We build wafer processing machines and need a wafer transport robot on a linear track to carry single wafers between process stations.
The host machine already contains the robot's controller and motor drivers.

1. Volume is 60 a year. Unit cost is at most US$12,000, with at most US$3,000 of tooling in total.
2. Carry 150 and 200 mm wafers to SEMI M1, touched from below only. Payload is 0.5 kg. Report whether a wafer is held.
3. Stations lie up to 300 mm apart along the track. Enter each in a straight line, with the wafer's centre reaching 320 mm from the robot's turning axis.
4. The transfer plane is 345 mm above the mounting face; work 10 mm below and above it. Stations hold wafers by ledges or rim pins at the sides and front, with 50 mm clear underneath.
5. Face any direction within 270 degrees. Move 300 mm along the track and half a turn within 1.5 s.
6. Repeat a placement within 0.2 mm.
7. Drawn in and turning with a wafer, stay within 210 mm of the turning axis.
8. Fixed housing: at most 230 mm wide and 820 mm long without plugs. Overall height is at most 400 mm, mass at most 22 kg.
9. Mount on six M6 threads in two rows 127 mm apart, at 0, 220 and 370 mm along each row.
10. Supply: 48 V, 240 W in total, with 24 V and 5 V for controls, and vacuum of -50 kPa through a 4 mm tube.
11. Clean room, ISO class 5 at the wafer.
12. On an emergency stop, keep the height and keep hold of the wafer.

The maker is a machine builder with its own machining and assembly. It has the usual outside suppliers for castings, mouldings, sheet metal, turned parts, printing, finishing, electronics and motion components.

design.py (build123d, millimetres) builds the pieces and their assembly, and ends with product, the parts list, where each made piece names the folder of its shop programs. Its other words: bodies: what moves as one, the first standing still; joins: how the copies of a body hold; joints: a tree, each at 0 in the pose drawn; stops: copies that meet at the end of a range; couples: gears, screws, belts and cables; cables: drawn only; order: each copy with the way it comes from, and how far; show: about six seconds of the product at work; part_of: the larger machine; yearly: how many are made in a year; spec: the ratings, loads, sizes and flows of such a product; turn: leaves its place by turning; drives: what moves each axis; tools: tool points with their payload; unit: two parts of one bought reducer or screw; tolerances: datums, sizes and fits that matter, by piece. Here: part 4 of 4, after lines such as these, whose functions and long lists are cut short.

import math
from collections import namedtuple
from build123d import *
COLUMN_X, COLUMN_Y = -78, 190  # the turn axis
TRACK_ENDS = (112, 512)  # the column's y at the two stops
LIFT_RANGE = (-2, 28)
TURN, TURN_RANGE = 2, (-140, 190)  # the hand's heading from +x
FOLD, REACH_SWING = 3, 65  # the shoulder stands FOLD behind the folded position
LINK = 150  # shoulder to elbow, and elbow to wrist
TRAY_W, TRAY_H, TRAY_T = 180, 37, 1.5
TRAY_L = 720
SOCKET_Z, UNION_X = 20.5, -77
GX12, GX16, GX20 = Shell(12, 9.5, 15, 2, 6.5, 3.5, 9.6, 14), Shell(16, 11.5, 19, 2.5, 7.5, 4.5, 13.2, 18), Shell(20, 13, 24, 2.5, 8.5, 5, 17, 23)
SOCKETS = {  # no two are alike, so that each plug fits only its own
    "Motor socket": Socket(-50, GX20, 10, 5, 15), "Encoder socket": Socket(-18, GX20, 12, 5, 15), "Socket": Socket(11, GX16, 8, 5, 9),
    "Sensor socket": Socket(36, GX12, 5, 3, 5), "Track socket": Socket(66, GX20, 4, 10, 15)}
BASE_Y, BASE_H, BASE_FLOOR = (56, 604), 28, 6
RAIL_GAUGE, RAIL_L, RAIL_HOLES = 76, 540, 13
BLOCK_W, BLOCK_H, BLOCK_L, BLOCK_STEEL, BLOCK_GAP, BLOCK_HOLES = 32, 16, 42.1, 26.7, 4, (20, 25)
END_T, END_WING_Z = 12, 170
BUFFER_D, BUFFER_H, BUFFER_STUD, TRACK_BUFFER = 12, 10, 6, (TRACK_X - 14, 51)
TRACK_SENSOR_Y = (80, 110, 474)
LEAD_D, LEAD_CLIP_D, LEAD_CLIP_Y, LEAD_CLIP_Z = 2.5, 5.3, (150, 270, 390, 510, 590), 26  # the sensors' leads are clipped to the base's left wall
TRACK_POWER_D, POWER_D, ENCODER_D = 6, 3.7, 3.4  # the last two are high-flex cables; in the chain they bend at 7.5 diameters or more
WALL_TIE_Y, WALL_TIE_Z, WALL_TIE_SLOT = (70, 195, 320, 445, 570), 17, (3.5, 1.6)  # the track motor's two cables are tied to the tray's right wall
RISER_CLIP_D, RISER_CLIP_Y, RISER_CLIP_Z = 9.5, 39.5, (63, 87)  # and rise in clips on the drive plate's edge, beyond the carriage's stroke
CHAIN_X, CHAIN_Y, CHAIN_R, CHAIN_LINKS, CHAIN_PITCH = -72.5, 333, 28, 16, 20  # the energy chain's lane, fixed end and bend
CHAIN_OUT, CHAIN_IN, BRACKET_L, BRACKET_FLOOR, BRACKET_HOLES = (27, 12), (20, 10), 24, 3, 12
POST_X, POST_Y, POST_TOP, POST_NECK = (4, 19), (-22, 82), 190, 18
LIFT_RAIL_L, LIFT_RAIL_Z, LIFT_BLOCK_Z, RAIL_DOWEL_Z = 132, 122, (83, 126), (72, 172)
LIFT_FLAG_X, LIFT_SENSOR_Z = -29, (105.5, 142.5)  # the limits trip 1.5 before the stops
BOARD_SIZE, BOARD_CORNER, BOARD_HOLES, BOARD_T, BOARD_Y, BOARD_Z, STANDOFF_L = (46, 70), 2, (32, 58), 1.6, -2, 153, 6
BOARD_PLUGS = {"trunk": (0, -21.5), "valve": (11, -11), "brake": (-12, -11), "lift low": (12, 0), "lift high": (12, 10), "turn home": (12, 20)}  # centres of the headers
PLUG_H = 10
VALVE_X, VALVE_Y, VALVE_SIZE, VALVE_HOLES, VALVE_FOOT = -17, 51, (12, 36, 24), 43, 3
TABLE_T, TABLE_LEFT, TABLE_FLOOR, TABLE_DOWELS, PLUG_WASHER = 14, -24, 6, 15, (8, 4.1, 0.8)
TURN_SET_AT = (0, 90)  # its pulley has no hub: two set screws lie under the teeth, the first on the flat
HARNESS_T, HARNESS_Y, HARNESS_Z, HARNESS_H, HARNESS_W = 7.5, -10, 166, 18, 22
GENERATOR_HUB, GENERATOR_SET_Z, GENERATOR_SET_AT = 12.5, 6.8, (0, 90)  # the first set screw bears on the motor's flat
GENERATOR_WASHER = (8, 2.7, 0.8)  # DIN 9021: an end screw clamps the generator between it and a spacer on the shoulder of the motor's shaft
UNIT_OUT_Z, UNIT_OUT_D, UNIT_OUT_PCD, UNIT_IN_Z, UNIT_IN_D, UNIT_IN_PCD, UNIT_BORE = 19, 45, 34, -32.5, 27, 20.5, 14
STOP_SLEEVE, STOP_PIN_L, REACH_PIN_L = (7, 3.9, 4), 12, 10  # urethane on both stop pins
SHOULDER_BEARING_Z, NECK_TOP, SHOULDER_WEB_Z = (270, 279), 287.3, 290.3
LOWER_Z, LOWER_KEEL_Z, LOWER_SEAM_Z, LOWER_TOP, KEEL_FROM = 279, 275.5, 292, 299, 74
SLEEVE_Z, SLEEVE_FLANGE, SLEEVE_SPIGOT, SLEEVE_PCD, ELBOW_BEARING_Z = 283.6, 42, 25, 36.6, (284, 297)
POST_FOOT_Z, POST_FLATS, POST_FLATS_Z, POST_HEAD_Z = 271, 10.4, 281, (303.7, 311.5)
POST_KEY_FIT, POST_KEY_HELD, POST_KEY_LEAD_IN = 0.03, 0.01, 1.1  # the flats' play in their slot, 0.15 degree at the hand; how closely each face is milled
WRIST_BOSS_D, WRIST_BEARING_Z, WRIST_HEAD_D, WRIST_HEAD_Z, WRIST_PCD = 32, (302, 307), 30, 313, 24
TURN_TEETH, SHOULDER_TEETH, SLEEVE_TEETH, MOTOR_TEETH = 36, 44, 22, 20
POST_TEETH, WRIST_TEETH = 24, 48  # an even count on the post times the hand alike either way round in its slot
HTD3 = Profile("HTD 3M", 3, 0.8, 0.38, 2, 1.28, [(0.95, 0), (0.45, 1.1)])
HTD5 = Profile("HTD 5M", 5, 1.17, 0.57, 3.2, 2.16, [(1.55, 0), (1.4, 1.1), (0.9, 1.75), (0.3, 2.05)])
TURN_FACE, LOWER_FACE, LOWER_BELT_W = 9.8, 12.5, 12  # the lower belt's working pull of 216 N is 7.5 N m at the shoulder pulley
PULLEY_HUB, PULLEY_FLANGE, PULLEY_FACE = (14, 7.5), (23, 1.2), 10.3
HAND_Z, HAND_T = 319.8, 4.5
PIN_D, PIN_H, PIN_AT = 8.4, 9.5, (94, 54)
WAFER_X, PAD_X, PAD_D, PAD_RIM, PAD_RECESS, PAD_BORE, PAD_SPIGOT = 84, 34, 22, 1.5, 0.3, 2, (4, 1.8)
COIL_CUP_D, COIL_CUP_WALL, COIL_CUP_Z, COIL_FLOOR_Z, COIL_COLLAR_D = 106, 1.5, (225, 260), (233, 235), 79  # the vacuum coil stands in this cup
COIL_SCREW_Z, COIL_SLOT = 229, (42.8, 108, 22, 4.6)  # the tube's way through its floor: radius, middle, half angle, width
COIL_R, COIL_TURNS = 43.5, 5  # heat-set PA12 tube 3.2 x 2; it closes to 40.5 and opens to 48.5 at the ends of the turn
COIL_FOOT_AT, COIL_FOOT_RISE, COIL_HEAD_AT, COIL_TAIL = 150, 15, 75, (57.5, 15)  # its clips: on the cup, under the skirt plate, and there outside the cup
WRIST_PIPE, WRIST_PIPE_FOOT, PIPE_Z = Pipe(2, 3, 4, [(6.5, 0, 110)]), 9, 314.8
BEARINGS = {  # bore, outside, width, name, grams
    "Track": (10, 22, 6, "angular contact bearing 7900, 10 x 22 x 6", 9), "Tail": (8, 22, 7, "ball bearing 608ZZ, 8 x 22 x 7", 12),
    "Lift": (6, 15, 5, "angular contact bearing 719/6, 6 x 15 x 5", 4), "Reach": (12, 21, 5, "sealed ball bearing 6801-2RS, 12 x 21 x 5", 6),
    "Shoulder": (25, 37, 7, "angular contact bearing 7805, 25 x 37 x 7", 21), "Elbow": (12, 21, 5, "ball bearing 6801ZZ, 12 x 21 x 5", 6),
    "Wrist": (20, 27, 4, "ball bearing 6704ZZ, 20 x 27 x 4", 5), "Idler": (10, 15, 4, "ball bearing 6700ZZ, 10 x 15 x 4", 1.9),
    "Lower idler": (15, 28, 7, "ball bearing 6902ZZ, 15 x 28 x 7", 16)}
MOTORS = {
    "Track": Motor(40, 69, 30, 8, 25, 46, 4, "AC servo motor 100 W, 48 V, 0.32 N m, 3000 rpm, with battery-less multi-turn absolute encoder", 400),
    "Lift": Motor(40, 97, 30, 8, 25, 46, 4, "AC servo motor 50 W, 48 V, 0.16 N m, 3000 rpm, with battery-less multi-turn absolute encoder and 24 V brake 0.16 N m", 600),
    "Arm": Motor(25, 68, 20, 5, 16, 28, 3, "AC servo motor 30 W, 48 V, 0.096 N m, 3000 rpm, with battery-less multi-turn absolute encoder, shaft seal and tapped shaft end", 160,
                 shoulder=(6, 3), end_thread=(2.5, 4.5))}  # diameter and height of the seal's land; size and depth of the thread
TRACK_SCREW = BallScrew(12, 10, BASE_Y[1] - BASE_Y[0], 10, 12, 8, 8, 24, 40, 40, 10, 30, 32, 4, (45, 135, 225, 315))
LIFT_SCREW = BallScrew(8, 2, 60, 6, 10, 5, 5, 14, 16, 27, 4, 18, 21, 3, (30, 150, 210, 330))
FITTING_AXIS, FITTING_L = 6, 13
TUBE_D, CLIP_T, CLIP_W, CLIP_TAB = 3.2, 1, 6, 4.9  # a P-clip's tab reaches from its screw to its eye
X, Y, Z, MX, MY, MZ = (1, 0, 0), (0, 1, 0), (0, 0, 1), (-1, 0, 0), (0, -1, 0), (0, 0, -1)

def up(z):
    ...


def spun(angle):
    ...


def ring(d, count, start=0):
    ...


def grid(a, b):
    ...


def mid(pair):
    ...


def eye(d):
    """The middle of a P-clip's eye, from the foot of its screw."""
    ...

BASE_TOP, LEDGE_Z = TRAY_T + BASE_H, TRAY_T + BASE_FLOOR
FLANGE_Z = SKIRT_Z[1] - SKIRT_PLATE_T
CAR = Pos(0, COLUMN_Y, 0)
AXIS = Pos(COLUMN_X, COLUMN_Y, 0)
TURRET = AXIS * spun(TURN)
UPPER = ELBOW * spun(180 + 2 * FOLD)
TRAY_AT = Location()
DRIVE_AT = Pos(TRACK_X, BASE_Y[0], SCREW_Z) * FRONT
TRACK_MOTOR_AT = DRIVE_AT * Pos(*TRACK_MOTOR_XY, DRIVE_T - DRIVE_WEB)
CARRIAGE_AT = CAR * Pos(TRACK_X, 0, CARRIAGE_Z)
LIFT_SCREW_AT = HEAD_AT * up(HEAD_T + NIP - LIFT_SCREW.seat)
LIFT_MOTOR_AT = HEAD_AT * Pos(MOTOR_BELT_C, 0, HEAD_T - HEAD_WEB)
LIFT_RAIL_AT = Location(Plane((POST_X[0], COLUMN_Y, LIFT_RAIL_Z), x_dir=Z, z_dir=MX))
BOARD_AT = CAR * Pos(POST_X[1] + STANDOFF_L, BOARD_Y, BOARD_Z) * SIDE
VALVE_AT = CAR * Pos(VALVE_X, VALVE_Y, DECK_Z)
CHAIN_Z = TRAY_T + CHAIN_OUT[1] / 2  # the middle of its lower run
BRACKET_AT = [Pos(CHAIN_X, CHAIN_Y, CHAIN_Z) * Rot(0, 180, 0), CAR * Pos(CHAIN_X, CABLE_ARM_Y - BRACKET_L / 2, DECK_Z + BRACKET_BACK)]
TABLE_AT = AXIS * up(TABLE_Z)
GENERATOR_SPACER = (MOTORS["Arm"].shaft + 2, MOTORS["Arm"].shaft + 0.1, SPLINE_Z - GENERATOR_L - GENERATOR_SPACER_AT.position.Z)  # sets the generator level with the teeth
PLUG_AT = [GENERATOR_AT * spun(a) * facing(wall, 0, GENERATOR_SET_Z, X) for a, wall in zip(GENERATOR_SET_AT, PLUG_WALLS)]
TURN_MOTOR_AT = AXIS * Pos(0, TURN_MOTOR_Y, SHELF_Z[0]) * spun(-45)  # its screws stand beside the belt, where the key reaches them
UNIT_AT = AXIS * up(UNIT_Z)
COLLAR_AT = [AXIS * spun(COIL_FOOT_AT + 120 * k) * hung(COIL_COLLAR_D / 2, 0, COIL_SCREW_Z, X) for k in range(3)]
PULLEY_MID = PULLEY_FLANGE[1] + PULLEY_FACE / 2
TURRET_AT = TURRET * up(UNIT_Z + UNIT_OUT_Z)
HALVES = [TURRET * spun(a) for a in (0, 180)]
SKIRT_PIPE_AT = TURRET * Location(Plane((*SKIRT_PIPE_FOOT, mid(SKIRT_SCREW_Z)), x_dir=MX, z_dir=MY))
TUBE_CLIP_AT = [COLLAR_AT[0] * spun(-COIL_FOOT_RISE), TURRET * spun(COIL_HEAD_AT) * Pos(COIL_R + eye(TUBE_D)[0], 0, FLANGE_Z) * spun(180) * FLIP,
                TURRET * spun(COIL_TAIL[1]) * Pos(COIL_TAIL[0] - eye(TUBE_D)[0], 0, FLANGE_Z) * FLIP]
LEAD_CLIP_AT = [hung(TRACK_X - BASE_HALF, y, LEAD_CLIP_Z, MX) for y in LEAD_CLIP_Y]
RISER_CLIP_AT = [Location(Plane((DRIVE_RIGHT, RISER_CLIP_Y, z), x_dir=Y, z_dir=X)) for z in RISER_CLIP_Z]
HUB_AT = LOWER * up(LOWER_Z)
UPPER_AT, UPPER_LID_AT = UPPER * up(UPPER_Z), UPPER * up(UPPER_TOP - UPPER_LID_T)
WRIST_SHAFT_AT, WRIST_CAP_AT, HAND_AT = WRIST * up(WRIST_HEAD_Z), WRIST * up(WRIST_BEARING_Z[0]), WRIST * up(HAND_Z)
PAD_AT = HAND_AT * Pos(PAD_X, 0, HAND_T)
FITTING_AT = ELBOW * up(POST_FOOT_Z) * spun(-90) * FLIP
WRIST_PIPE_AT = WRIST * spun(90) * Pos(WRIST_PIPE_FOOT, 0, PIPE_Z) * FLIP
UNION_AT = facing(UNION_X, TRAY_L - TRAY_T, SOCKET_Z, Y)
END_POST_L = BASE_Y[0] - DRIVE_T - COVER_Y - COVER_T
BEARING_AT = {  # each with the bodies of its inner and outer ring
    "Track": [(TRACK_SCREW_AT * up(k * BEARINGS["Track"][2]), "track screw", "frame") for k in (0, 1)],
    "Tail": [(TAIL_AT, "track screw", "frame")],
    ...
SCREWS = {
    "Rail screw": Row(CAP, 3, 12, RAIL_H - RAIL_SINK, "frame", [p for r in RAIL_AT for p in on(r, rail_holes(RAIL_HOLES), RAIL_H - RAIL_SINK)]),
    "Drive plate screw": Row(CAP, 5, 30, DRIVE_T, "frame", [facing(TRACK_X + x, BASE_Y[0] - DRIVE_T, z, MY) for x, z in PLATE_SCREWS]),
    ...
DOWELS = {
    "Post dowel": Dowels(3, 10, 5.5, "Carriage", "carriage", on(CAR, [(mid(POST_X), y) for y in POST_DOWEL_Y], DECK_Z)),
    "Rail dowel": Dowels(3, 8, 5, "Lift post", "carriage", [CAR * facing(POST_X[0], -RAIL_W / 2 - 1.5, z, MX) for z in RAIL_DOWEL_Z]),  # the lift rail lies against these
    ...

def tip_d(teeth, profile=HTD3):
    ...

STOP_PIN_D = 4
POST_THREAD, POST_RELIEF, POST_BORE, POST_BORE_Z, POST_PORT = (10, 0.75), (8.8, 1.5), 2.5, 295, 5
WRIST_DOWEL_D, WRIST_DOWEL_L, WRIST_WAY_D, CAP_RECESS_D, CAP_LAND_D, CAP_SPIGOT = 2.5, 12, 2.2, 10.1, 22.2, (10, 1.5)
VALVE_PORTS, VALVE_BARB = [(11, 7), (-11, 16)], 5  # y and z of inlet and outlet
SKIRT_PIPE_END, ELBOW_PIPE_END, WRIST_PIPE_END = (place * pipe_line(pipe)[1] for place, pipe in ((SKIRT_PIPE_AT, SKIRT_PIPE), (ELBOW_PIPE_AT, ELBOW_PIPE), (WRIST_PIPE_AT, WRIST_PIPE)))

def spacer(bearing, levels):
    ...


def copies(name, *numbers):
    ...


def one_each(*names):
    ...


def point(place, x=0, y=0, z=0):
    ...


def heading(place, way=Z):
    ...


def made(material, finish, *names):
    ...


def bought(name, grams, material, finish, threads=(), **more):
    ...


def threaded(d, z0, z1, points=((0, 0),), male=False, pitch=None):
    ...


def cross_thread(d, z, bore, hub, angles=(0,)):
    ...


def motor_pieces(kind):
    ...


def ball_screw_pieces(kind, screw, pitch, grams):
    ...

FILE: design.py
def belt(length, width, grams, profile=HTD3):
    return bought(f"timing belt {profile.name} ({profile.pitch} mm pitch), {length} x {width}", grams, "rubber", "black rubber", flexible=True)


def standoff_threads(d, length):
    return threaded(d, 0, -6, male=True) + threaded(d, length, length - min(length - 1.5, 9))


ALUMINIUM, STAINLESS, FREE_STAINLESS, STEEL, BRASS = "aluminium 6061-T6", "stainless steel 304", "stainless steel 303", "bearing steel 100Cr6", "brass C360"
GUIDE = "profile rail and carriage miniature 15, standard"
HOLLOW_UNIT = "strain wave reducer, hollow unit 14, 50 to 1, 5.4 N m, bore 14"
CUP_SET = "strain wave reducer, cup component set 11, 50 to 1, 3.5 N m"
GEAR_RATIO = 50
HARD_CLINCH = {"material": "hardened stainless steel A286", "finish": "stainless steel"}  # the clinch parts that are sold for stainless sheet
PIECES = {
    **made(STAINLESS, "stainless steel", "Tray", "Cover", "End screen", "Tie bracket", "Track bearing cap", "Lift bearing cap", "Track flag", "Lift flag",
           "Belt lid", "Cup washer", "Skirt flag", "Tube shelf", "Backplate", "Skirt pipe", "Elbow pipe", "Wrist pipe"),
    **made(STAINLESS, "chrome", "Skirt half"),
    **made(ALUMINIUM, "aluminium", "Track base", "Drive plate", "End plate", "Carriage", "Nut block", "Lift post", "Lift slide", "Lift head", "Turn housing", "Turn pulley",
           "Chain anchor", "Stop block", "Wrist flange", "Vacuum pad",
           "Skirt plate", "Seam bar", "Shoulder hub", "Shoulder pulley", "Lower link", "Lower lid", "Underside cover", "Elbow sleeve", "Upper link", "Upper lid", "Wrist pulley", "Hand"),
    **made(ALUMINIUM, "#77777a aluminium", "Side plate", "Lift table", "Column", "Harness block", "Cross bar"),
    **made(FREE_STAINLESS, "stainless steel", "Turret", "Reach shaft", "Drive hub", "Elbow post", "Eccentric", "Lower eccentric", "Wrist shaft", "Wrist cap", "Guide pin"),
    **made("FR4", "green plastic", "Junction board"), **made("acetal (POM)", "white plastic", "Coil cup"),
    # Set screws, the screws of the bearing caps and all screws that ride on a moving body go in with removable thread lock, which is not listed
    # The cup screws are alloy steel of class 12.9, tightened to 0.6 N m, with the faces of flexspline and shaft degreased
    **{name: {"bought": f"{row.kind} M{row.d}x{row.length}", "finish": "blackened steel" if name == "Cup screw" else "stainless steel"} for name, row in SCREWS.items()},
    **{f"{name} bearing {side} ring": bought(size[3], round(share * size[4], 1), STEEL, "steel") for name, size in BEARINGS.items() for side, share in (("inner", 0.3), ("outer", 0.7))},
    **motor_pieces("Track"), **motor_pieces("Lift"), **motor_pieces("Arm"),
    **ball_screw_pieces("Track", TRACK_SCREW, 1, (470, 160)), **ball_screw_pieces("Lift", LIFT_SCREW, 0.75, (27, 22)),
    "Tie nut": {"bought": "ISO4032 M4"}, "Tray nut": {"bought": "ISO4032 M4"}, "Tray stud": {"bought": "STUD M4x12", **HARD_CLINCH},
    **{name: bought(f"hardened dowel pin {STOP_PIN_D} m6 x {length}, steel, ISO 8734", length / 10, "hardened steel, 60 HRC", "ground steel")
       for name, length in (("Stop pin", STOP_PIN_L), ("Reach stop pin", REACH_PIN_L))},
    "Stop sleeve": bought("urethane bush 4 x 7 x 4, 90 Shore A, push fit", 0.12, "TPU", "#c8b47a plastic"),
    **{name: {"bought": f"ISO2338 {row.d}x{row.length}"} for name, row in DOWELS.items() if name != "Cup dowel"},
    "Cup dowel": bought("hardened diamond locating pin, straight, {0.d} x {0.length}, steel".format(DOWELS["Cup dowel"]), 0.2, "hardened steel, 60 HRC", "ground steel"),
    "Wrist dowel": {"bought": f"ISO2338 {WRIST_DOWEL_D}x{WRIST_DOWEL_L}"}, "O-ring": {"bought": "ORING 3x1.5", "material": "rubber FKM"},
    "Screen nut": {"bought": "CLINCH M3", **HARD_CLINCH}, "Plug washer": bought("nylon sealing washer {1:g} x {0:g} x {2:g}".format(*PLUG_WASHER), 0.03, "PA6", "white plastic"),
    **{name: bought(f"GX aviation connector, {s.shell.d} mm panel socket, {s.pins} pins, 125 V, {s.amps} A", s.grams, "zinc", "nickel", threaded(s.shell.d, s.shell.front, 0, male=True, pitch=1))
       for name, s in SOCKETS.items()},
    **{name: bought(f"panel nut M{shell.d} x 1", grams, BRASS, "nickel", threaded(shell.d, 0, 2, pitch=1))
       for name, shell, grams in (("Large socket nut", GX20, 2.4), ("Socket nut", GX16, 1.5), ("Small socket nut", GX12, 1))},
    "Chain bracket": bought(f"end bracket with tie comb, of a clean-room energy chain {CHAIN_IN[0]} x {CHAIN_IN[1]} inside, R{CHAIN_R}, {CHAIN_LINKS} links of {CHAIN_PITCH}", 5, "PA6-GF30", "black plastic"),
    "Vacuum union": bought("push-in bulkhead union for 4 mm tube", 8, BRASS, "nickel", threaded(8, 12, 0, male=True, pitch=0.75)),
    "Union nut": bought("panel nut M8 x 0.75", 1.5, BRASS, "nickel", threaded(8, 0, 3, pitch=0.75)),
    "Track rail": bought(GUIDE, round(1.06 * RAIL_L), STEEL, "steel"), "Lift rail": bought(GUIDE, round(1.06 * LIFT_RAIL_L), STEEL, "steel"),
    **{f"{kind} block": bought(GUIDE, 59, STEEL, "steel", threaded(3, BLOCK_H, BLOCK_H - 4, grid(*BLOCK_HOLES))) for kind in ("Track", "Lift")},
    "Cover standoff": bought(f"hex standoff M4 x {END_POST_L:g}, male and female", 7, STAINLESS, "stainless steel", standoff_threads(4, END_POST_L)),
    "Board standoff": bought(f"hex standoff M3 x {STANDOFF_L}, male and female", 1.3, BRASS, "nickel", standoff_threads(3, STANDOFF_L)),
    "Track lock nut": bought("bearing lock nut M10 x 1", 6, "steel C45", "blackened steel", threaded(10, 0, 7, pitch=1)),
    "Lift lock nut": bought("bearing lock nut M6 x 0.75", 2, "steel C45", "blackened steel", threaded(6, 0, 4.5, pitch=0.75)),
    "Elbow nut": bought("bearing lock nut KM0, M10 x 0.75, 18 x 4", 5, STAINLESS, "stainless steel", threaded(POST_THREAD[0], 0, 4, pitch=POST_THREAD[1])),
    "Circlip": bought("retaining ring DIN 471, 8 x 0.8", 0.3, "spring steel", "blackened steel", flexible=True),
    **{f"Pulley bore {bore}": bought(f"timing pulley HTD 3M, {MOTOR_TEETH} teeth, for 9 wide, bore {bore}", grams, ALUMINIUM, "aluminium", cross_thread(3, PULLEY_HUB[1] / 2, bore, PULLEY_HUB[0]))
       for bore, grams in ((8, 9), (5, 11))},
    "Turn motor pulley": bought(f"timing pulley HTD 3M, {MOTOR_TEETH} teeth, for 9 wide, bore 5, flanged, without hub", 8, ALUMINIUM, "aluminium",
                                cross_thread(3, PULLEY_MID, MOTORS["Arm"].shaft, tip_d(MOTOR_TEETH), TURN_SET_AT)),
    "Motor belt": belt(192, 9, 4), "Turn belt": belt(192, 9, 4), "Lower belt": belt(480, LOWER_BELT_W, 22, HTD5), "Upper belt": belt(411, 6, 6),
    "Buffer": bought("urethane bumper 12 x 10 with M4 stud", 3, "TPU", "#c8b47a plastic", threaded(4, 0, -BUFFER_STUD, male=True)),
    "Photo sensor": bought("slotted photo sensor, 5 mm slot, 24 V 15 mA, NPN, with lead and keyed plug", 3, "PC", "black plastic"),
    "Vacuum valve": bought("3/2 solenoid valve for vacuum, 24 V 1 W, with pressure switch and keyed plug", 35, "PBT-GF30", "light grey plastic"),
    "Circular spline": bought(CUP_SET, 22, STEEL, "steel"),
    "Flexspline": bought(CUP_SET, 9, STEEL, "steel"),
    "Wave generator": bought(CUP_SET, 19, STEEL, "steel", cross_thread(2, GENERATOR_SET_Z, MOTORS["Arm"].shaft, GENERATOR_HUB, GENERATOR_SET_AT)),
    "Generator spacer": bought("spacer ring {1:g} x {0:g} x {2:g}".format(*GENERATOR_SPACER), 0.7, STAINLESS, "stainless steel"),
    "Generator washer": bought("large washer DIN 9021, {1:g} x {0:g} x {2:g}".format(*GENERATOR_WASHER), 0.3, STAINLESS, "stainless steel"),
    "Turn gear housing": bought(HOLLOW_UNIT, 483, STEEL, "steel"),
    "Turn gear output": bought(HOLLOW_UNIT, 142, STEEL, "steel", threaded(3, UNIT_OUT_Z, UNIT_OUT_Z - 4.5, ring(UNIT_OUT_PCD, 8))),
    "Turn gear input": bought(HOLLOW_UNIT, 74, STEEL, "steel", threaded(3, UNIT_IN_Z, UNIT_IN_Z + 4.5, ring(UNIT_IN_PCD, 6))),
    # Each spacer is lapped at assembly to preload its pair of bearings; it is drawn at its nominal length
    **{f"{name} spacer": bought("bearing spacer ring {1:g} x {0:g} x {2:g}".format(*spacer(name, levels)), grams, STAINLESS, "stainless steel")
       for name, levels, grams in (("Shoulder", SHOULDER_BEARING_Z, 1.2), ("Elbow", ELBOW_BEARING_Z, 2.3), ("Wrist", WRIST_BEARING_Z, 0.5))},
    "Elbow fitting": bought("swivel elbow fitting M5 for 3.2 mm tube", 6, BRASS, "nickel", threaded(5, 0, -4, male=True)),
    **{name: bought(f"nylon P-clip, cable clamp for {d} mm", grams, "PA6", "white plastic")
       for name, d, grams in (("Tube clip", TUBE_D, 0.2), ("Lead clip", LEAD_CLIP_D, 0.25), ("Riser clip", RISER_CLIP_D, 0.35))},
    "Tube tie": bought("miniature nylon tie, 2.5 wide, with its tail cut off", 0.15, "PA6", "white plastic"),
    "Wall tie": bought("miniature nylon tie, 2.5 wide, with its tail cut off", 0.2, "PA6", "white plastic", flexible=True),
}
PIECES["Elbow post"]["threads"] = threaded(POST_THREAD[0], 0, LOWER_KEEL_Z - POST_FOOT_Z, male=True, pitch=POST_THREAD[1])

BODIES = {
    "frame": ["Tray-1"],
    "track screw": [*one_each("Track ball screw", "Track lock nut", "Circlip"), "Pulley bore 8-2"],
    "track rotor": one_each("Track rotor", "Pulley bore 8"),
    "carriage": [*one_each("Carriage", "Nut block", "Track ball nut", "Track flag", "Lift post", "Lift rail", "Lift head", "Lift bearing cap", "Lift motor", "Junction board", "Vacuum valve"),
                 *copies("Track block", 1, 2, 3, 4), *copies("Board standoff", 1, 2, 3, 4), *copies("Buffer", 3, 4), *copies("Photo sensor", 4, 5), "Chain bracket-2", "Motor belt-2"],
    "lift screw": one_each("Lift ball screw", "Lift lock nut", "Pulley bore 5"),
    "lift rotor": ["Lift rotor-1", "Pulley bore 8-3"],
    "column": [*one_each("Column", "Lift slide", "Lift flag", "Lift ball nut", "Lift table", "Belt lid", "Harness block", "Circular spline", "Turn housing", "Turn gear housing", "Stop block", "Turn belt", "Coil cup"),
               *copies("Lift block", 1, 2), *copies("Arm motor", 1, 2), *copies("Plug washer", 1, 2), "Photo sensor-6", "Tube clip-1"],
    "turn input": one_each("Turn gear input", "Turn pulley"),
    "turn rotor": ["Arm rotor-1", "Turn motor pulley-1"],
    "reach rotor": ["Arm rotor-2", *one_each("Wave generator", "Generator spacer", "Generator washer")],
    "turret": [*one_each("Turret", "Turn gear output", "Stop pin", "Stop sleeve", "Skirt plate", "Skirt pipe", "Shoulder spacer", "Shoulder pulley"),
               *copies("Tube clip", 2, 3), *copies("Seam bar", 1, 2), *copies("Skirt half", 1, 2), *copies("Skirt flag", 1, 2)],
    "lower link": [*one_each("Lower link", "Shoulder hub", "Lower lid", "Underside cover", "Lower belt", "Lower eccentric", "Elbow post", "Elbow nut", "Elbow spacer", "Elbow fitting", "Tube tie", "Elbow pipe",
                             "Reach shaft", "Drive hub", "Flexspline", "Cup washer", "Reach stop pin"), "Stop sleeve-2"],
    "upper link": one_each("Upper link", "Elbow sleeve", "Upper lid", "Tube shelf", "Upper belt", "Eccentric"),
    "hand": [*one_each("Hand", "Wrist pulley", "Wrist flange", "Wrist shaft", "Wrist dowel", "Wrist spacer", "Wrist cap", "Wrist pipe", "O-ring", "Backplate", "Cross bar", "Vacuum pad"), *copies("Guide pin", 1, 2)],
}
for name, row in (SCREWS | DOWELS).items():
    BODIES[row.body] += copies(name, *range(1, len(row.places) + 1))
for name, places in BEARING_AT.items():
    for n, (_, inner, outer) in enumerate(places, 1):
        BODIES[inner] += copies(f"{name} bearing inner ring", n)
        BODIES.setdefault(outer, []).append(f"{name} bearing outer ring-{n}")


def put(names, way, travel):
    return {"put": [names] if isinstance(names, str) else names, "from": list(way), "travel": travel}


def start(*names):
    return {"put": list(names)}


def wound(name):
    return {"put": [name], "in_place": "wound"}  # an endless belt is laid slack round its pulleys, and tensioned afterwards by its motor or idler


def aside(name, way, travel, *steps):
    return [{"group": name, "steps": list(steps)}, put(f"@{name}", way, travel)]


def bearing(name, n, way, travel=20):
    return put([f"{name} bearing inner ring-{n}", f"{name} bearing outer ring-{n}"], way, travel)


def screwed(*names):
    """The steps for rows of screws, one for each direction of the driver."""
    steps = {}
    for name in names:
        for n, place in enumerate(SCREWS[name].places, 1):
            steps.setdefault((name, *heading(place)), []).append(f"{name}-{n}")
    return [put(screws_, way, SCREWS[name].length + 25) for (name, *way), screws_ in steps.items()]


def pinned(name):
    row = DOWELS[name]
    return put(copies(name, *range(1, len(row.places) + 1)), heading(row.places[0]), 20)


def idler(link, eccentric, roller, way):
    """way: the end of the eccentric over which its bearings go on."""
    return [*aside(f"{link} idler", Z, 30, start(eccentric), bearing(roller, 1, way), bearing(roller, 2, way)), *screwed(f"{link.title()} idler screw")]


def belt_set(name, way, belt_, *pulleys):
    """Two flanged pulleys go onto their shafts together, with the belt already round them."""
    return aside(name, way, 40, start(*pulleys), wound(belt_))


FIVE, SIX = range(1, 6), range(1, 7)
TRACK_STEPS = [
    start("Track base-1"), put(copies("Track rail", 1, 2), Z, 30), put(copies("Photo sensor", 1, 2, 3), Z, 40), put(copies("Lead clip", *FIVE), MX, 20), *screwed("Lead clip screw"),
    *aside("chain anchor", Z, 40, start("Chain anchor-1"), put("Chain bracket-1", MZ, 20), *screwed("Fixed bracket screw")),
    *screwed("Rail screw", "Track sensor screw", "Anchor screw"), put(copies("Track block", 1, 3), Y, RAIL_L), put(copies("Track block", 2, 4), Y, RAIL_L),
    *aside("carriage", Z, 60, start("Carriage-1"), put("Nut block-1", MZ, 20), *screwed("Nut block screw"), pinned("Post dowel"), put("Lift post-1", Z, 20), put("Track flag-1", MX, 60),
           put(["Buffer-3", "Chain bracket-2"], Z, 150), *screwed("Post screw", "Track flag screw", "Moving bracket screw")),
    *screwed("Block screw"), put("Vacuum valve-1", Z, 150), *screwed("Valve screw"), put(one_each("Track ball screw", "Track ball nut"), Y, 620), *screwed("Track nut screw"),
    *aside("drive end", MY, 100, start("Drive plate-1"), bearing("Track", 2, Y), bearing("Track", 1, Y), put("Track bearing cap-1", Y, 20), put("Buffer-1", Y, 20),
           put(one_each("Track motor", "Track rotor"), Y, 50), *screwed("Track cap screw", "Track motor screw")),
    *screwed("Drive plate screw"), put("Track lock nut-1", MY, 40), *belt_set("track belt", MY, "Motor belt-1", *copies("Pulley bore 8", 1, 2)), *screwed("Track motor set screw", "Track pulley set screw"),
    put("Cover standoff-1", MY, 40), put("Side plate-1", MX, 30), put(copies("Riser clip", 1, 2), X, 20), *screwed("Side screw", "Riser clip screw"),
    *aside("far end", Y, 40, start("End plate-1"), put("Buffer-2", MY, 20)), *screwed("End plate screw"), bearing("Tail", 1, Y, 30), {"put": ["Circlip-1"], "in_place": "opened"}]
LIFT_STEPS = [
    pinned("Rail dowel"), put("Lift rail-1", MX, 120), put(copies("Photo sensor", 4, 5), MX, 120), *screwed("Lift rail screw", "Lift sensor screw"), put("Lift block-1", Z, 160), put("Lift block-2", Z, 120),
    *aside("slide", MX, 100, start("Lift slide-1"), pinned("Table dowel"), put("Lift flag-1", Y, 20), *screwed("Lift flag screw")), *screwed("Slide screw"),
    put(one_each("Lift ball screw", "Lift ball nut"), Z, 120), *screwed("Lift nut screw"),
    *aside("lift head", Z, 150, start("Lift head-1"), bearing("Lift", 1, Z), bearing("Lift", 2, Z), put("Lift bearing cap-1", Z, 20), put("Buffer-4", MZ, 20),
           put(one_each("Lift motor", "Lift rotor"), MZ, 50), *screwed("Lift cap screw", "Lift motor screw")),
    *screwed("Head screw"), put("Lift lock nut-1", Z, 40), *belt_set("lift belt", Z, "Motor belt-2", "Pulley bore 5-1", "Pulley bore 8-3"), *screwed("Lift pulley set screw", "Lift motor set screw"),
    put(copies("Board standoff", 1, 2, 3, 4), X, 90), put("Junction board-1", X, 90), *screwed("Board screw")]
COLUMN_STEPS = [
    start("Column-1"), bearing("Reach", 1, MZ, 40),
    *aside("reach shaft", MZ, 150, start("Reach shaft-1"), pinned("Cup dowel"), put("Flexspline-1", MZ, 30), put("Cup washer-1", MZ, 30), *screwed("Cup screw")),
    put("Circular spline-1", MZ, 20), *screwed("Spline screw"),
    *aside("table", MZ, 30, start("Lift table-1"), put(["Arm motor-2", "Arm rotor-2"], MZ, 30), *screwed("Reach motor screw"), put("Generator spacer-1", Z, 20), put("Wave generator-1", Z, 20),
           put("Generator washer-1", Z, 20), *screwed("Generator end screw", "Generator set screw"),
           *[put(f"Plug washer-{n}", heading(place), 20) for n, place in enumerate(PLUG_AT, 1)], *screwed("Plug screw")),  # the gear is greased, and the table's joint gets liquid gasket
    *screwed("Column screw"), put(one_each("Arm motor", "Arm rotor"), MZ, 110), *screwed("Turn motor screw"), put("Turn motor pulley-1", Z, 40), *screwed("Turn motor set screw"),
    # The turn motor stands at the inner end of its slots while the gear's pulley enters the belt; it is then drawn out with 25 N and its screws are tightened
    wound("Turn belt-1"), *aside("turn gear", Z, 120, start("Turn housing-1"), put(one_each("Turn gear housing", "Turn gear output", "Turn gear input"), Z, 50), put("Stop block-1", Z, 20), put("Turn pulley-1", MZ, 20),
           *screwed("Unit screw", "Stop screw", "Turn pulley screw")),
    *screwed("Housing screw", "Long stop screw"), put("Belt lid-1", Y, 60), put("Photo sensor-6", Z, 100), put("Harness block-1", MX, 20), *screwed("Belt lid screw", "Turn sensor screw", "Harness screw"),
    put("Coil cup-1", Z, 90), put("Tube clip-1", heading(COLLAR_AT[0]), 20), *screwed("Coil cup screw", "Coil foot screw")]  # with the coil, whose foot passes down through the floor
ARM_STEPS = [
    *aside("turret", Z, 50, start("Turret-1"), put("Stop pin-1", MZ, 20), put("Stop sleeve-1", MZ, 20)), *screwed("Turret screw"),
    *aside("skirt", Z, 100, start("Seam bar-1"), put("Skirt pipe-1", heading(SKIRT_PIPE_AT, X), 30), put("Skirt plate-1", Z, 20), put("Seam bar-2", MZ, 20),
           put(copies("Tube clip", 2, 3), MZ, 20), *screwed("Seam bar screw", "Tube clip screw")),  # the coil is drawn up to be clipped
    *screwed("Skirt plate screw"), *[put(f"Skirt half-{n}", heading(half, X), 80) for n, half in enumerate(HALVES, 1)],
    *screwed("Skirt screw"), *[put(f"Skirt flag-{n}", heading(place), 20) for n, place in enumerate(SCREWS["Skirt flag screw"].places, 1)], *screwed("Skirt flag screw"),
    *aside("lower link", Z, 50, start("Shoulder hub-1"), put("Reach stop pin-1", MZ, 20), put("Stop sleeve-2", MZ, 20), bearing("Shoulder", 1, MZ), put("Shoulder spacer-1", Z, 20), bearing("Shoulder", 2, Z),
           put("Lower link-1", Z, 30), *screwed("Hub screw"), pinned("Lid dowel")),
    put("Shoulder pulley-1", Z, 30), *screwed("Shoulder pulley screw"), wound("Lower belt-1"),
    *aside("elbow sleeve", Z, 30, start("Elbow sleeve-1"), bearing("Elbow", 1, MZ), put("Elbow spacer-1", Z, 30), bearing("Elbow", 2, Z)),
    put("Elbow post-1", Z, 60), put("Elbow nut-1", MZ, 20), *idler("lower", "Lower eccentric-1", "Lower idler", Z),
    *aside("lower lid", Z, 30, start("Lower lid-1"), put("Drive hub-1", MZ, 20), *screwed("Drive hub screw")), *screwed("Lower lid screw", "Reach shaft screw"),
    put("Underside cover-1", MZ, 20), *screwed("Underside screw"), put("Elbow fitting-1", MZ, 20), put("Tube tie-1", heading(FITTING_AT, X), 20),
    *aside("upper link", Z, 30, start("Upper link-1"), bearing("Wrist", 1, MZ), put("Wrist spacer-1", Z, 30), bearing("Wrist", 2, Z),
           *aside("wrist", Z, 30, start("Wrist shaft-1"), put("Wrist dowel-1", Z, 20), pinned("Hand dowel"), put("Wrist pipe-1", heading(WRIST_PIPE_AT, X), 20),
                  *aside("wrist pulley", MZ, 30, start("Wrist pulley-1"), put("Wrist flange-1", Z, 20))),
           put("Wrist cap-1", MZ, 20), *screwed("Wrist cap screw")),
    # The upper belt goes down round the wrist flange first, and then down the post's grooves; it is changed the same way, with the wrist in its bearings
    *screwed("Sleeve screw"), put("Elbow pipe-1", Z, 20), wound("Upper belt-1"), *idler("upper", "Eccentric-1", "Idler", MZ), put("Tube shelf-1", Z, 20), *screwed("Shelf screw"),
    put("Upper lid-1", Z, 20), *screwed("Upper lid screw"), put("O-ring-1", Z, 20),
    *aside("hand", Z, 20, start("Hand-1"), put(one_each("Backplate", "Cross bar"), MZ, 20), put([*copies("Guide pin", 1, 2), "Vacuum pad-1"], Z, 20), *screwed("Guide pin screw")), *screwed("Hand screw")]
ORDER = [
    start("Tray-1"), put(copies("Tray stud", *SIX), MZ, 20), put(one_each(*SOCKETS, "Vacuum union"), MY, 30),
    put([*copies("Large socket nut", 1, 2, 3), *one_each("Socket nut", "Small socket nut", "Union nut")], Y, 20),
    put("Tie bracket-1", MX, 20), *screwed("Tie screw"), put("Tie nut-1", X, 20),
    *aside("track", Z, 80, *TRACK_STEPS), put(copies("Tray nut", *SIX), Z, 60), {"put": copies("Wall tie", *FIVE), "in_place": "wound"},
    *LIFT_STEPS, *aside("column", Z, 160, *COLUMN_STEPS), *screwed("Table screw"), *ARM_STEPS,
    {"group": "cover", "steps": [start("Cover-1"), put(copies("Screen nut", 1, 2), MZ, 20)]}, {"put": ["@cover"], "path": [[0, 0, 11], [200, 0, 0]]},
    put("End screen-1", Z, 150), *screwed("End screw", "Cover screw", "Screen screw")]


def hinge(name, on_, moves, place, **more):
    return {"name": name, "type": "hinge", "on": on_, "moves": moves, "at": point(place), "axis": heading(place), **more}


def slide(name, on_, moves, place, way, travel):
    return {"name": name, "type": "slide", "on": on_, "moves": moves, "at": point(place), "axis": list(way), "range": list(travel)}


TRACK_RANGE = [y - COLUMN_Y for y in TRACK_ENDS]
REACH_RANGE = [FOLD - REACH_SWING, FOLD + REACH_SWING]
BAY_Y = BASE_Y[1] + END_T  # the start of the wiring bay
CHAIN_END_Y = BRACKET_AT[1].position.Y
BEND_Y = mid((CHAIN_Y, CHAIN_END_Y)) - (CHAIN_LINKS * CHAIN_PITCH - math.pi * CHAIN_R) / 2  # the chain's bend, which moves half as far as the carriage
LANE_X, LAYER = (-7.2, -2.4, 2.4, 7.2), 2.3  # from the chain's middle: power and signals lie outside in the bend, encoders and vacuum inside


def run(body, place, *points):
    """Points (x, y, z, direction) of a cable on one body, in the frame of place."""
    return [[body, point(place, x, y, z), heading(place, tuple(Vector(way).normalized()))] for x, y, z, way in points]


def cable(d, finish, *runs):
    return {"d": d, "finish": finish, "through": [p for part in runs for p in part]}


def from_socket(name, x=0, y=0):
    shell = SOCKETS[name].shell
    return run("frame", Pos(SOCKETS[name].x + x, TRAY_L - TRAY_T, SOCKET_Z + y), (0, -shell.back - shell.cups, 0, MY))


def links(x, out):
    """Along the chain's links, x beside its middle and out toward the outside of its bend."""
    x, r, middle = CHAIN_X + x, CHAIN_R + out, CHAIN_Z + CHAIN_R
    return [*run("frame", TRAY_AT, (x, CHAIN_Y, middle - r, MY), (x, BEND_Y, middle - r, MY)),
            *run("carriage", TRAY_AT, (x, BEND_Y - r, middle, Z), (x, BEND_Y, middle + r, Y), (x, CHAIN_END_Y, middle + r, Y))]


def through_chain(lane, out):
    x, z = CHAIN_X + LANE_X[lane], CHAIN_Z - out
    return [*run("frame", TRAY_AT, (x, BAY_Y - 25, z, MY), (x, CHAIN_Y + BRACKET_L, z, MY)), *links(LANE_X[lane], out), *run("carriage", BRACKET_AT[1], (LANE_X[lane], BRACKET_L, out, Y))]


def supply(lane, socket, out):
    return from_socket(socket, 4 * (lane - 1), -out), through_chain(lane, out)


def across_bay(x, z):
    return run("frame", TRAY_AT, (x, BAY_Y + 40, z, MX))


def to_board(name, reach):
    x, y = BOARD_PLUGS[name]
    return run("carriage", BOARD_AT, (x, y - reach, BOARD_T + PLUG_H + reach, Y), (x, y, BOARD_T + PLUG_H, MZ))


def on_motor(body, place, kind, height=0):
    motor = MOTORS[kind]
    return run(body, place, (0, motor.side / 2 + 6, height - 0.85 * motor.length, MY))


def clipped(body, clip, d, way, x=0, z=0):
    """Through a P-clip's eye, x and z from its middle."""
    return run(body, clip * Pos(*eye(d)), *[(x, side * way[1] * CLIP_W / 2, z, way) for side in (-1, 1)])

def track_cable(d, below, y):
    """Through the ties and up through the clips to the track motor's socket at y. below: the cable that lies under it in the ties."""
    x, z, beside = TRAY_W / 2 - TRAY_T - d / 2, WALL_TIE_Z + below + d / 2, below + (d - TRACK_POWER_D - ENCODER_D) / 2
    wall = run("frame", TRAY_AT, *[(x, tie, z, MY) for tie in (BAY_Y, *WALL_TIE_Y[::-1])], (x, RISER_CLIP_Y + eye(RISER_CLIP_D)[0] + beside, TRAY_H + 5, Z))
    clips = [p for clip in RISER_CLIP_AT for p in clipped("frame", clip, RISER_CLIP_D, Y, beside)]
    return [*wall, *clips, *run("frame", TRAY_AT, (87, 72, 132 - z, (-0.15, 1, 0)), (59, y, 107.5, MX))]


def sensor_lead(y, x, z):
    """Through the clips beyond the track sensor at y; x and z are its place in their eyes."""
    clips = [p for clip in LEAD_CLIP_AT[::-1] if clip.position.Y > y for p in clipped("frame", clip, LEAD_CLIP_D, Y, x, z)]
    return [*clips, *run("frame", TRAY_AT, (-32, y + 18, 18.5, (-0.1, -1, -0.15)), (-36, y + 3, LEDGE_Z + 6, MY))]


def coil():
    """Quarter turns of the vacuum tube, rising clockwise from the cup's floor to the clip under the skirt plate."""
    quarters, low, high = 4 * COIL_TURNS, COIL_FLOOR_Z[1] + TUBE_D / 2, FLANGE_Z - eye(TUBE_D)[2]
    slope = (high - low) / (math.tau * COIL_R * COIL_TURNS)
    return [p for k in range(quarters + 1)
            for p in run("column" if k < quarters / 2 else "turret", TURRET * spun(COIL_HEAD_AT - 90 * k), (COIL_R, 0, low + (high - low) * k / quarters, (0, -1, slope)))]


SLEEVE_FROM, SLEEVE_TO = (-33, -11, 188, (-0.6, 0, 1)), (-45, -1, 213, (-0.3, 0.9, 1))
BLACK, GREY, CLEAR, CHAIN = "black rubber", "grey plastic", "#e4e2cf plastic", "black plastic"
WALL_D, CHAIN_TOP = (CHAIN_OUT[0] - CHAIN_IN[0]) / 2, BRACKET_AT[1].position.Z
MOTOR_LEADS = [(POWER_D, "Motor socket", LAYER), (ENCODER_D, "Encoder socket", -LAYER)]
CABLES = [
    *[cable(WALL_D, CHAIN, links(side * (CHAIN_OUT[0] - WALL_D) / 2, k * (CHAIN_OUT[1] - WALL_D) / 3)) for side in (-1, 1) for k in (-1.5, -0.5, 0.5, 1.5)],
    *[cable(d, BLACK, *supply(0, socket, out), run("carriage", CAR, (CHAIN_X + LANE_X[0], 64, CHAIN_TOP + out, Y)),
            run("column", AXIS, (-19, 85, 76 + out, (-1, 0, 0.3)), (-37, 65, 85 + out, MY), (-15, 43, 86 + out, (0.8, -0.6, 0))), on_motor("column", TABLE_AT, "Arm", 2 + out)) for d, socket, out in MOTOR_LEADS],
    *[cable(d, BLACK, *supply(1, socket, out), run("carriage", CAR, (CHAIN_X + LANE_X[1], 68, CHAIN_TOP + out, Y)), run("column", AXIS, (20, 102 - out, 92, (0.4, 0, 1))),
            on_motor("column", TURN_MOTOR_AT, "Arm", -out)) for d, socket, out in MOTOR_LEADS],
    *[cable(d, BLACK, *supply(2, socket, out), run("carriage", CAR, (CHAIN_X + LANE_X[2], 60, CHAIN_TOP + out, Y), (-44, 88, 72 + out, (1, 0, 0.3)), (POST_X[1], 88, 84.5 + out, X)),
            run("carriage", LIFT_MOTOR_AT, (0, 26, out - 82.5, (0.5, -0.85, 0)))) for d, socket, out in MOTOR_LEADS],
    cable(POWER_D, GREY, from_socket("Socket"), across_bay(-25, 12), through_chain(3, LAYER),
          run("carriage", CAR, (-63, 59, 81, Z), (-53, 43, 95, (0.6, -0.8, 0)), (-16, 27, 88, (1, -0.1, 0)), (POST_X[1], 22, 86, (1, -0.2, 0)), (54, 8, 110, (0.1, -0.4, 1))),
          run("carriage", BOARD_AT, (*BOARD_PLUGS["trunk"], BOARD_T + PLUG_H, MZ))),  # clear of the track motor at the near stop
    cable(TRACK_POWER_D, BLACK, from_socket("Track socket"), track_cable(TRACK_POWER_D, 0, 102)),
    cable(ENCODER_D, BLACK, from_socket("Encoder socket", 3, 3), run("frame", TRAY_AT, (30, BAY_Y + 45, 32, X)), track_cable(ENCODER_D, TRACK_POWER_D, 97)),
    *[cable(LEAD_D, GREY, from_socket("Sensor socket"), across_bay(0, 27), sensor_lead(y, *place)) for y, place in zip(TRACK_SENSOR_Y, ring(LEAD_CLIP_D - LEAD_D, 3, 210))],
    cable(2.5, GREY, run("carriage", CAR, (-1, 64, LIFT_SENSOR_Z[0] - 3, MZ), (-4, 53, 91, (-0.3, -1, 0)), (-5.5, 43.5, 91, MY), (POST_X[0], 34, 91, X), (POST_X[1], 26, 92, (1, -0.6, 0)), (42, 16, 112, Z)), to_board("lift low", 10)),
    cable(2.5, GREY, run("carriage", CAR, (-1, 64, LIFT_SENSOR_Z[1] - 3, MZ), (-3, 52, 120, MZ), (-7, 34, 100, (0, -0.5, -1)), (POST_X[0], 27, 92, (1, -0.3, 0)), (POST_X[1], 21, 92, (1, -0.3, 0)), (45, 19, 115, Z)), to_board("lift high", 10)),
    cable(2.5, GREY, run("carriage", VALVE_AT, (0, 0, 22, MY)), run("carriage", CAR, (-8, 30, 79, (1, -0.7, 0)), (POST_X[1], 21, 79, (1, -0.2, 0)), (48, 12, 105, Z)), to_board("valve", 10)),
    cable(2.5, GREY, run("carriage", LIFT_MOTOR_AT, (0, -20, -55, MY), (8, -50, -50, (0.2, -1, 0.5))), to_board("brake", 10)),
    cable(2.4, GREY, run("column", AXIS, (-13.2, 57.6, 208.5, (-1, -0.2, 0)), (-29, 43, 207.5, (-0.3, -1, -0.3)), (-29, 0, 190, (0, -1, -1)), (-29, HARNESS_Y + 2, 175, MZ), (-29, HARNESS_Y + 2, 157, MZ), (-28, 6, 139, (0.1, 1, -0.6)), (-24, 36, 114, (0.4, 0.3, -1))),
          run("carriage", CAR, (-62, 34, 101, (1, -0.2, -0.2)), (-30, 24, 83, X), (POST_X[1], 19, 84, X), (49, 14, 115, Z)), to_board("turn home", 10)),
    cable(4, CLEAR, run("frame", UNION_AT, (0, 0, -12, MZ)), run("frame", TRAY_AT, (CHAIN_X + LANE_X[3], BAY_Y - 25, SOCKET_Z, MY)), through_chain(3, -LAYER)[1:],
          run("carriage", VALVE_AT, (-VALVE_SIZE[0] / 2 - VALVE_BARB, *VALVE_PORTS[0], X))),
    cable(4, CLEAR, run("carriage", VALVE_AT, (-VALVE_SIZE[0] / 2 - VALVE_BARB, *VALVE_PORTS[1], MX)), run("carriage", CAR, (-75, 33, 76, MX)),
          run("column", AXIS, (-26, 26, 100, Z), (-29, 2, 136, (0, -0.7, 0.7)), (-28.9, HARNESS_Y - 1.2, 157, Z), (-28.9, HARNESS_Y - 1.2, 175, Z), SLEEVE_FROM)),
    cable(10, CLEAR, run("column", AXIS, SLEEVE_FROM, SLEEVE_TO)),
    cable(TUBE_D, BLACK, run("column", AXIS, SLEEVE_TO), clipped("column", TUBE_CLIP_AT[0], TUBE_D, MY),
          run("column", AXIS * spun(COIL_SLOT[1]), (COIL_SLOT[0], 0, mid(COIL_FLOOR_Z), (0, -1, 0.3))), coil(), clipped("turret", TUBE_CLIP_AT[2], TUBE_D, Y),
          *[run("turret", TURRET * spun(a), (COIL_TAIL[0], 0, z, (0, -1, -0.55))) for a, z in ((-15, 256), (-52, 236))], run("turret", SKIRT_PIPE_AT, (0, 0, 0, X))),
    cable(TUBE_D, BLACK, run("turret", SKIRT_PIPE_END, (0, 0, 0, X)), run("turret", AXIS, (-25, -85, 210.5, (-0.4, -0.9, -0.15))),  # the outside loop, of PU
          run("lower link", AXIS, (-38, -128, 208.5, (-0.2, -1, 0.05)), (-50.5, -172, 233, Z), (-41, -160, 257, (0.6, 0.6, 0.5))),
          run("lower link", FITTING_AT, (FITTING_L, 0, FITTING_AXIS, MX))),
    # 200 of PU tube 2.5 x 1.5 between the pipes, in one wave: the elbow pays out as the wrist takes up, and no bend closes under R12
    cable(2.5, CLEAR, run("lower link", ELBOW_PIPE_END, (0, 0, 0, X)),
          run("upper link", UPPER * up(PIPE_Z), (14, -21, 0, X), (76, -3, 0, X), (141, -24.7, 0, X)), run("hand", WRIST_PIPE_END, (0, 0, 0, MX))),
]

product = {
    "name": "TEL wafer transport robot with linear track",
    "yearly": 60,
    "pieces": PIECES,
    "bodies": BODIES,
    "joins": [*[[f"Tray stud-{n}", "Tray-1", "press"] for n in SIX],  # self-clinching: the sheet flows under the head
              *[[nut, "Cover-1", "press"] for nut in copies("Screen nut", 1, 2)],
              *[[f"{name}-{n + 1}", f"{row.host}-1", "press"] for name, row in DOWELS.items() for n in range(len(row.places))],
              ["Stop pin-1", "Turret-1", "press"], ["Reach stop pin-1", "Shoulder hub-1", "press"], ["Stop sleeve-1", "Stop pin-1", "press"], ["Stop sleeve-2", "Reach stop pin-1", "press"],
              ["Wrist dowel-1", "Wrist shaft-1", "press"], ["Wrist flange-1", "Wrist pulley-1", "press"], ["Tube tie-1", "Elbow fitting-1", "tie"],
              *[[tie, "Tray-1", "tie"] for tie in copies("Wall tie", *FIVE)],
              ["Skirt pipe-1", "Seam bar-1", "glue"], ["Elbow pipe-1", "Elbow post-1", "glue"], ["Wrist pipe-1", "Wrist shaft-1", "glue"], ["Backplate-1", "Hand-1", "glue"], ["Vacuum pad-1", "Hand-1", "glue"],
              *[[f"{roller} bearing inner ring-{n}", eccentric, "glue"] for roller, eccentric in (("Lower idler", "Lower eccentric-1"), ("Idler", "Eccentric-1")) for n in (1, 2)]],  # retaining compound
    # Each range is the axis's own. The folded arm turns all round at any place on the track; the controller lets it reach out only toward a taught station
    "joints": [
        slide("track", "frame", "carriage", CARRIAGE_AT, Y, TRACK_RANGE), slide("lift", "carriage", "column", LIFT_RAIL_AT, Z, LIFT_RANGE),
        hinge("turn", "column", "turret", TURRET_AT, range=list(TURN_RANGE)), hinge("shoulder", "turret", "lower link", HUB_AT, range=REACH_RANGE),
        hinge("elbow", "lower link", "upper link", UPPER_AT, range=sorted(-2 * a for a in REACH_RANGE)), hinge("wrist", "upper link", "hand", WRIST_SHAFT_AT, range=REACH_RANGE),
        hinge("track screw", "frame", "track screw", DRIVE_AT), hinge("track rotor", "frame", "track rotor", TRACK_MOTOR_AT),
        hinge("lift screw", "carriage", "lift screw", LIFT_SCREW_AT), hinge("lift rotor", "carriage", "lift rotor", LIFT_MOTOR_AT),
        hinge("turn input", "column", "turn input", UNIT_AT), hinge("turn rotor", "column", "turn rotor", TURN_MOTOR_AT), hinge("reach rotor", "column", "reach rotor", TABLE_AT),
        *[hinge(outer, inner, outer, place * up(BEARINGS[roller][2] / 2)) for roller in ("Lower idler", "Idler") for place, inner, outer in BEARING_AT[roller]]],
    # Turn and reach have buffered stops about 3 degrees beyond each end of their ranges: a sleeved pin meets the stop block, another the ends of the turret's arc.
    # The absolute encoders are zeroed against these stops; a fault in either arm motor stops both
    "stops": [{"joint": "track", "at": TRACK_RANGE[0], "between": ["Carriage-1", "Buffer-1"]}, {"joint": "track", "at": TRACK_RANGE[1], "between": ["Carriage-1", "Buffer-2"]},
              {"joint": "lift", "at": LIFT_RANGE[0], "between": ["Lift slide-1", "Buffer-3"]}, {"joint": "lift", "at": LIFT_RANGE[1], "between": ["Lift slide-1", "Buffer-4"]}],
    "couples": [
        {"follows": "track screw", "drive": "track", "ratio": 360 / TRACK_SCREW.lead, "between": one_each("Track ball screw", "Track ball nut"), "unit": True},
        {"follows": "track rotor", "drive": "track screw", "between": copies("Pulley bore 8", 1, 2), "belt": "Motor belt-1"},
        {"follows": "lift screw", "drive": "lift", "ratio": -360 / LIFT_SCREW.lead, "between": one_each("Lift ball screw", "Lift ball nut"), "unit": True},
        {"follows": "lift rotor", "drive": "lift screw", "between": ["Pulley bore 8-3", "Pulley bore 5-1"], "belt": "Motor belt-2"},
        {"follows": "turn input", "drive": "turn", "ratio": -GEAR_RATIO, "between": one_each("Turn gear input", "Turn gear output"), "unit": True},
        {"follows": "turn rotor", "drive": "turn input", "between": ["Turn motor pulley-1", "Turn pulley-1"], "belt": "Turn belt-1"},
        {"follows": "reach rotor", "drive": "shoulder", "ratio": -GEAR_RATIO, "between": one_each("Wave generator", "Flexspline"), "unit": True},
        # Each arm belt rides in a link round a pulley that is fixed to the body before it, so the next joint turns the other way.
        {"follows": "elbow", "drive": "shoulder", "between": one_each("Elbow sleeve", "Shoulder pulley"), "belt": "Lower belt-1", "ratio": -SHOULDER_TEETH / SLEEVE_TEETH},
        {"follows": "wrist", "drive": "elbow", "between": one_each("Wrist pulley", "Elbow post"), "belt": "Upper belt-1", "ratio": -POST_TEETH / WRIST_TEETH}],
    "drives": [
        {"joint": "track", "by": one_each("Track motor", "Track rotor"), "rated": 170, "peak": 500, "speed": 500},
        {"joint": "lift", "by": one_each("Lift motor", "Lift rotor"), "rated": 400, "peak": 1000, "speed": 50, "brake": True},
        {"joint": "turn", "by": one_each("Arm motor", "Arm rotor"), "rated": 5.4, "peak": 16, "speed": 200},
        {"joint": "shoulder", "by": ["Arm motor-2", "Arm rotor-2"], "rated": 3.5, "peak": 8.3, "speed": 240, "with": "turn"}],
    "tools": [{"on": "Hand-1", "at": point(HAND_AT, WAFER_X, 0, HAND_T + PIN_H), "payload_kg": 0.5}],
    # Supply, from the controller in the host machine through five unlike sockets:
    #   48 V, 10 A peak: four servo drivers, each with its own current limit. Track socket (10 A pins): three phases and earth of the track motor, 3 A rms (8 A peak).
    #     Motor socket (5 A pins): nine phases and earth for the lift motor, 1.6 A (4.5 A), and the turn and reach motors, 1 A (3 A) each.
    #     The torque limits of those two drivers are set to the lower belt, 7.5 N m at the joint; the rated torques pull it with 154 and 100 N of its 216.
    #   5 V, 0.6 A: encoder socket: supply, screen and a data pair for each of the four encoders, each by a screened cable of its own.
    #   24 V, 1 A: through the 8-pin socket to the junction board and its fuse: lift brake 0.25 A and vacuum valve 0.04 A (outputs of the controller),
    #     pressure switch, two lift limits and turn home (inputs, 15 mA each); through the sensor socket to the track's home and two limits.
    #   The host's stop button cuts the 48 V and the brake's output; suction stays on.
    #   Vacuum, -50 kPa: union, energy chain, valve, sleeve, coil in its cup, skirt pipe, outside loop, elbow post, upper link, wrist shaft, hand, pad.
    "cables": CABLES,
    "tolerances": {name: {"features": [{"at": [x, side * across / 2, POST_FLATS_Z - 1.5 - base], "place": POST_KEY_HELD} for side in (-1, 1)]}
                   for name, x, across, base in (("Elbow post", 0, POST_FLATS, POST_FOOT_Z), ("Lower link", LINK, POST_FLATS + POST_KEY_FIT, LOWER_Z))},
    "order": ORDER,
    "show": [
        {"move": {"shoulder": REACH_RANGE[1]}, "seconds": 1}, {"move": {"lift": 20}, "seconds": 0.5}, {"move": {"shoulder": FOLD}, "seconds": 0.8},
        {"move": {"track": TRACK_RANGE[1], "turn": 178}, "seconds": 1.5}, {"move": {"shoulder": REACH_RANGE[1]}, "seconds": 0.8}, {"move": {"lift": 0}, "seconds": 0.5},
        {"move": {"shoulder": 0}, "seconds": 0.8}, {"move": {"track": 0, "turn": 0}, "seconds": 1.5}],
    "part_of": "wafer processing machine",
    "spec": {
        "grams": 18200,
        "volts": 48, "watts": 240,
        # Both ways carry vacuum, 0.5 bar below the room's pressure
        "flows": [{"of": "air", "bar": 0.5, "bore": 1.2, "in": point(PAD_AT, z=PIN_H - 2), "out": point(WRIST_PIPE_END, -1)},
                  {"of": "air", "bar": 0.5, "bore": 1.2, "in": point(ELBOW_PIPE_END, -1), "out": point(FITTING_AT, FITTING_L - 1, 0, FITTING_AXIS)}]},
}
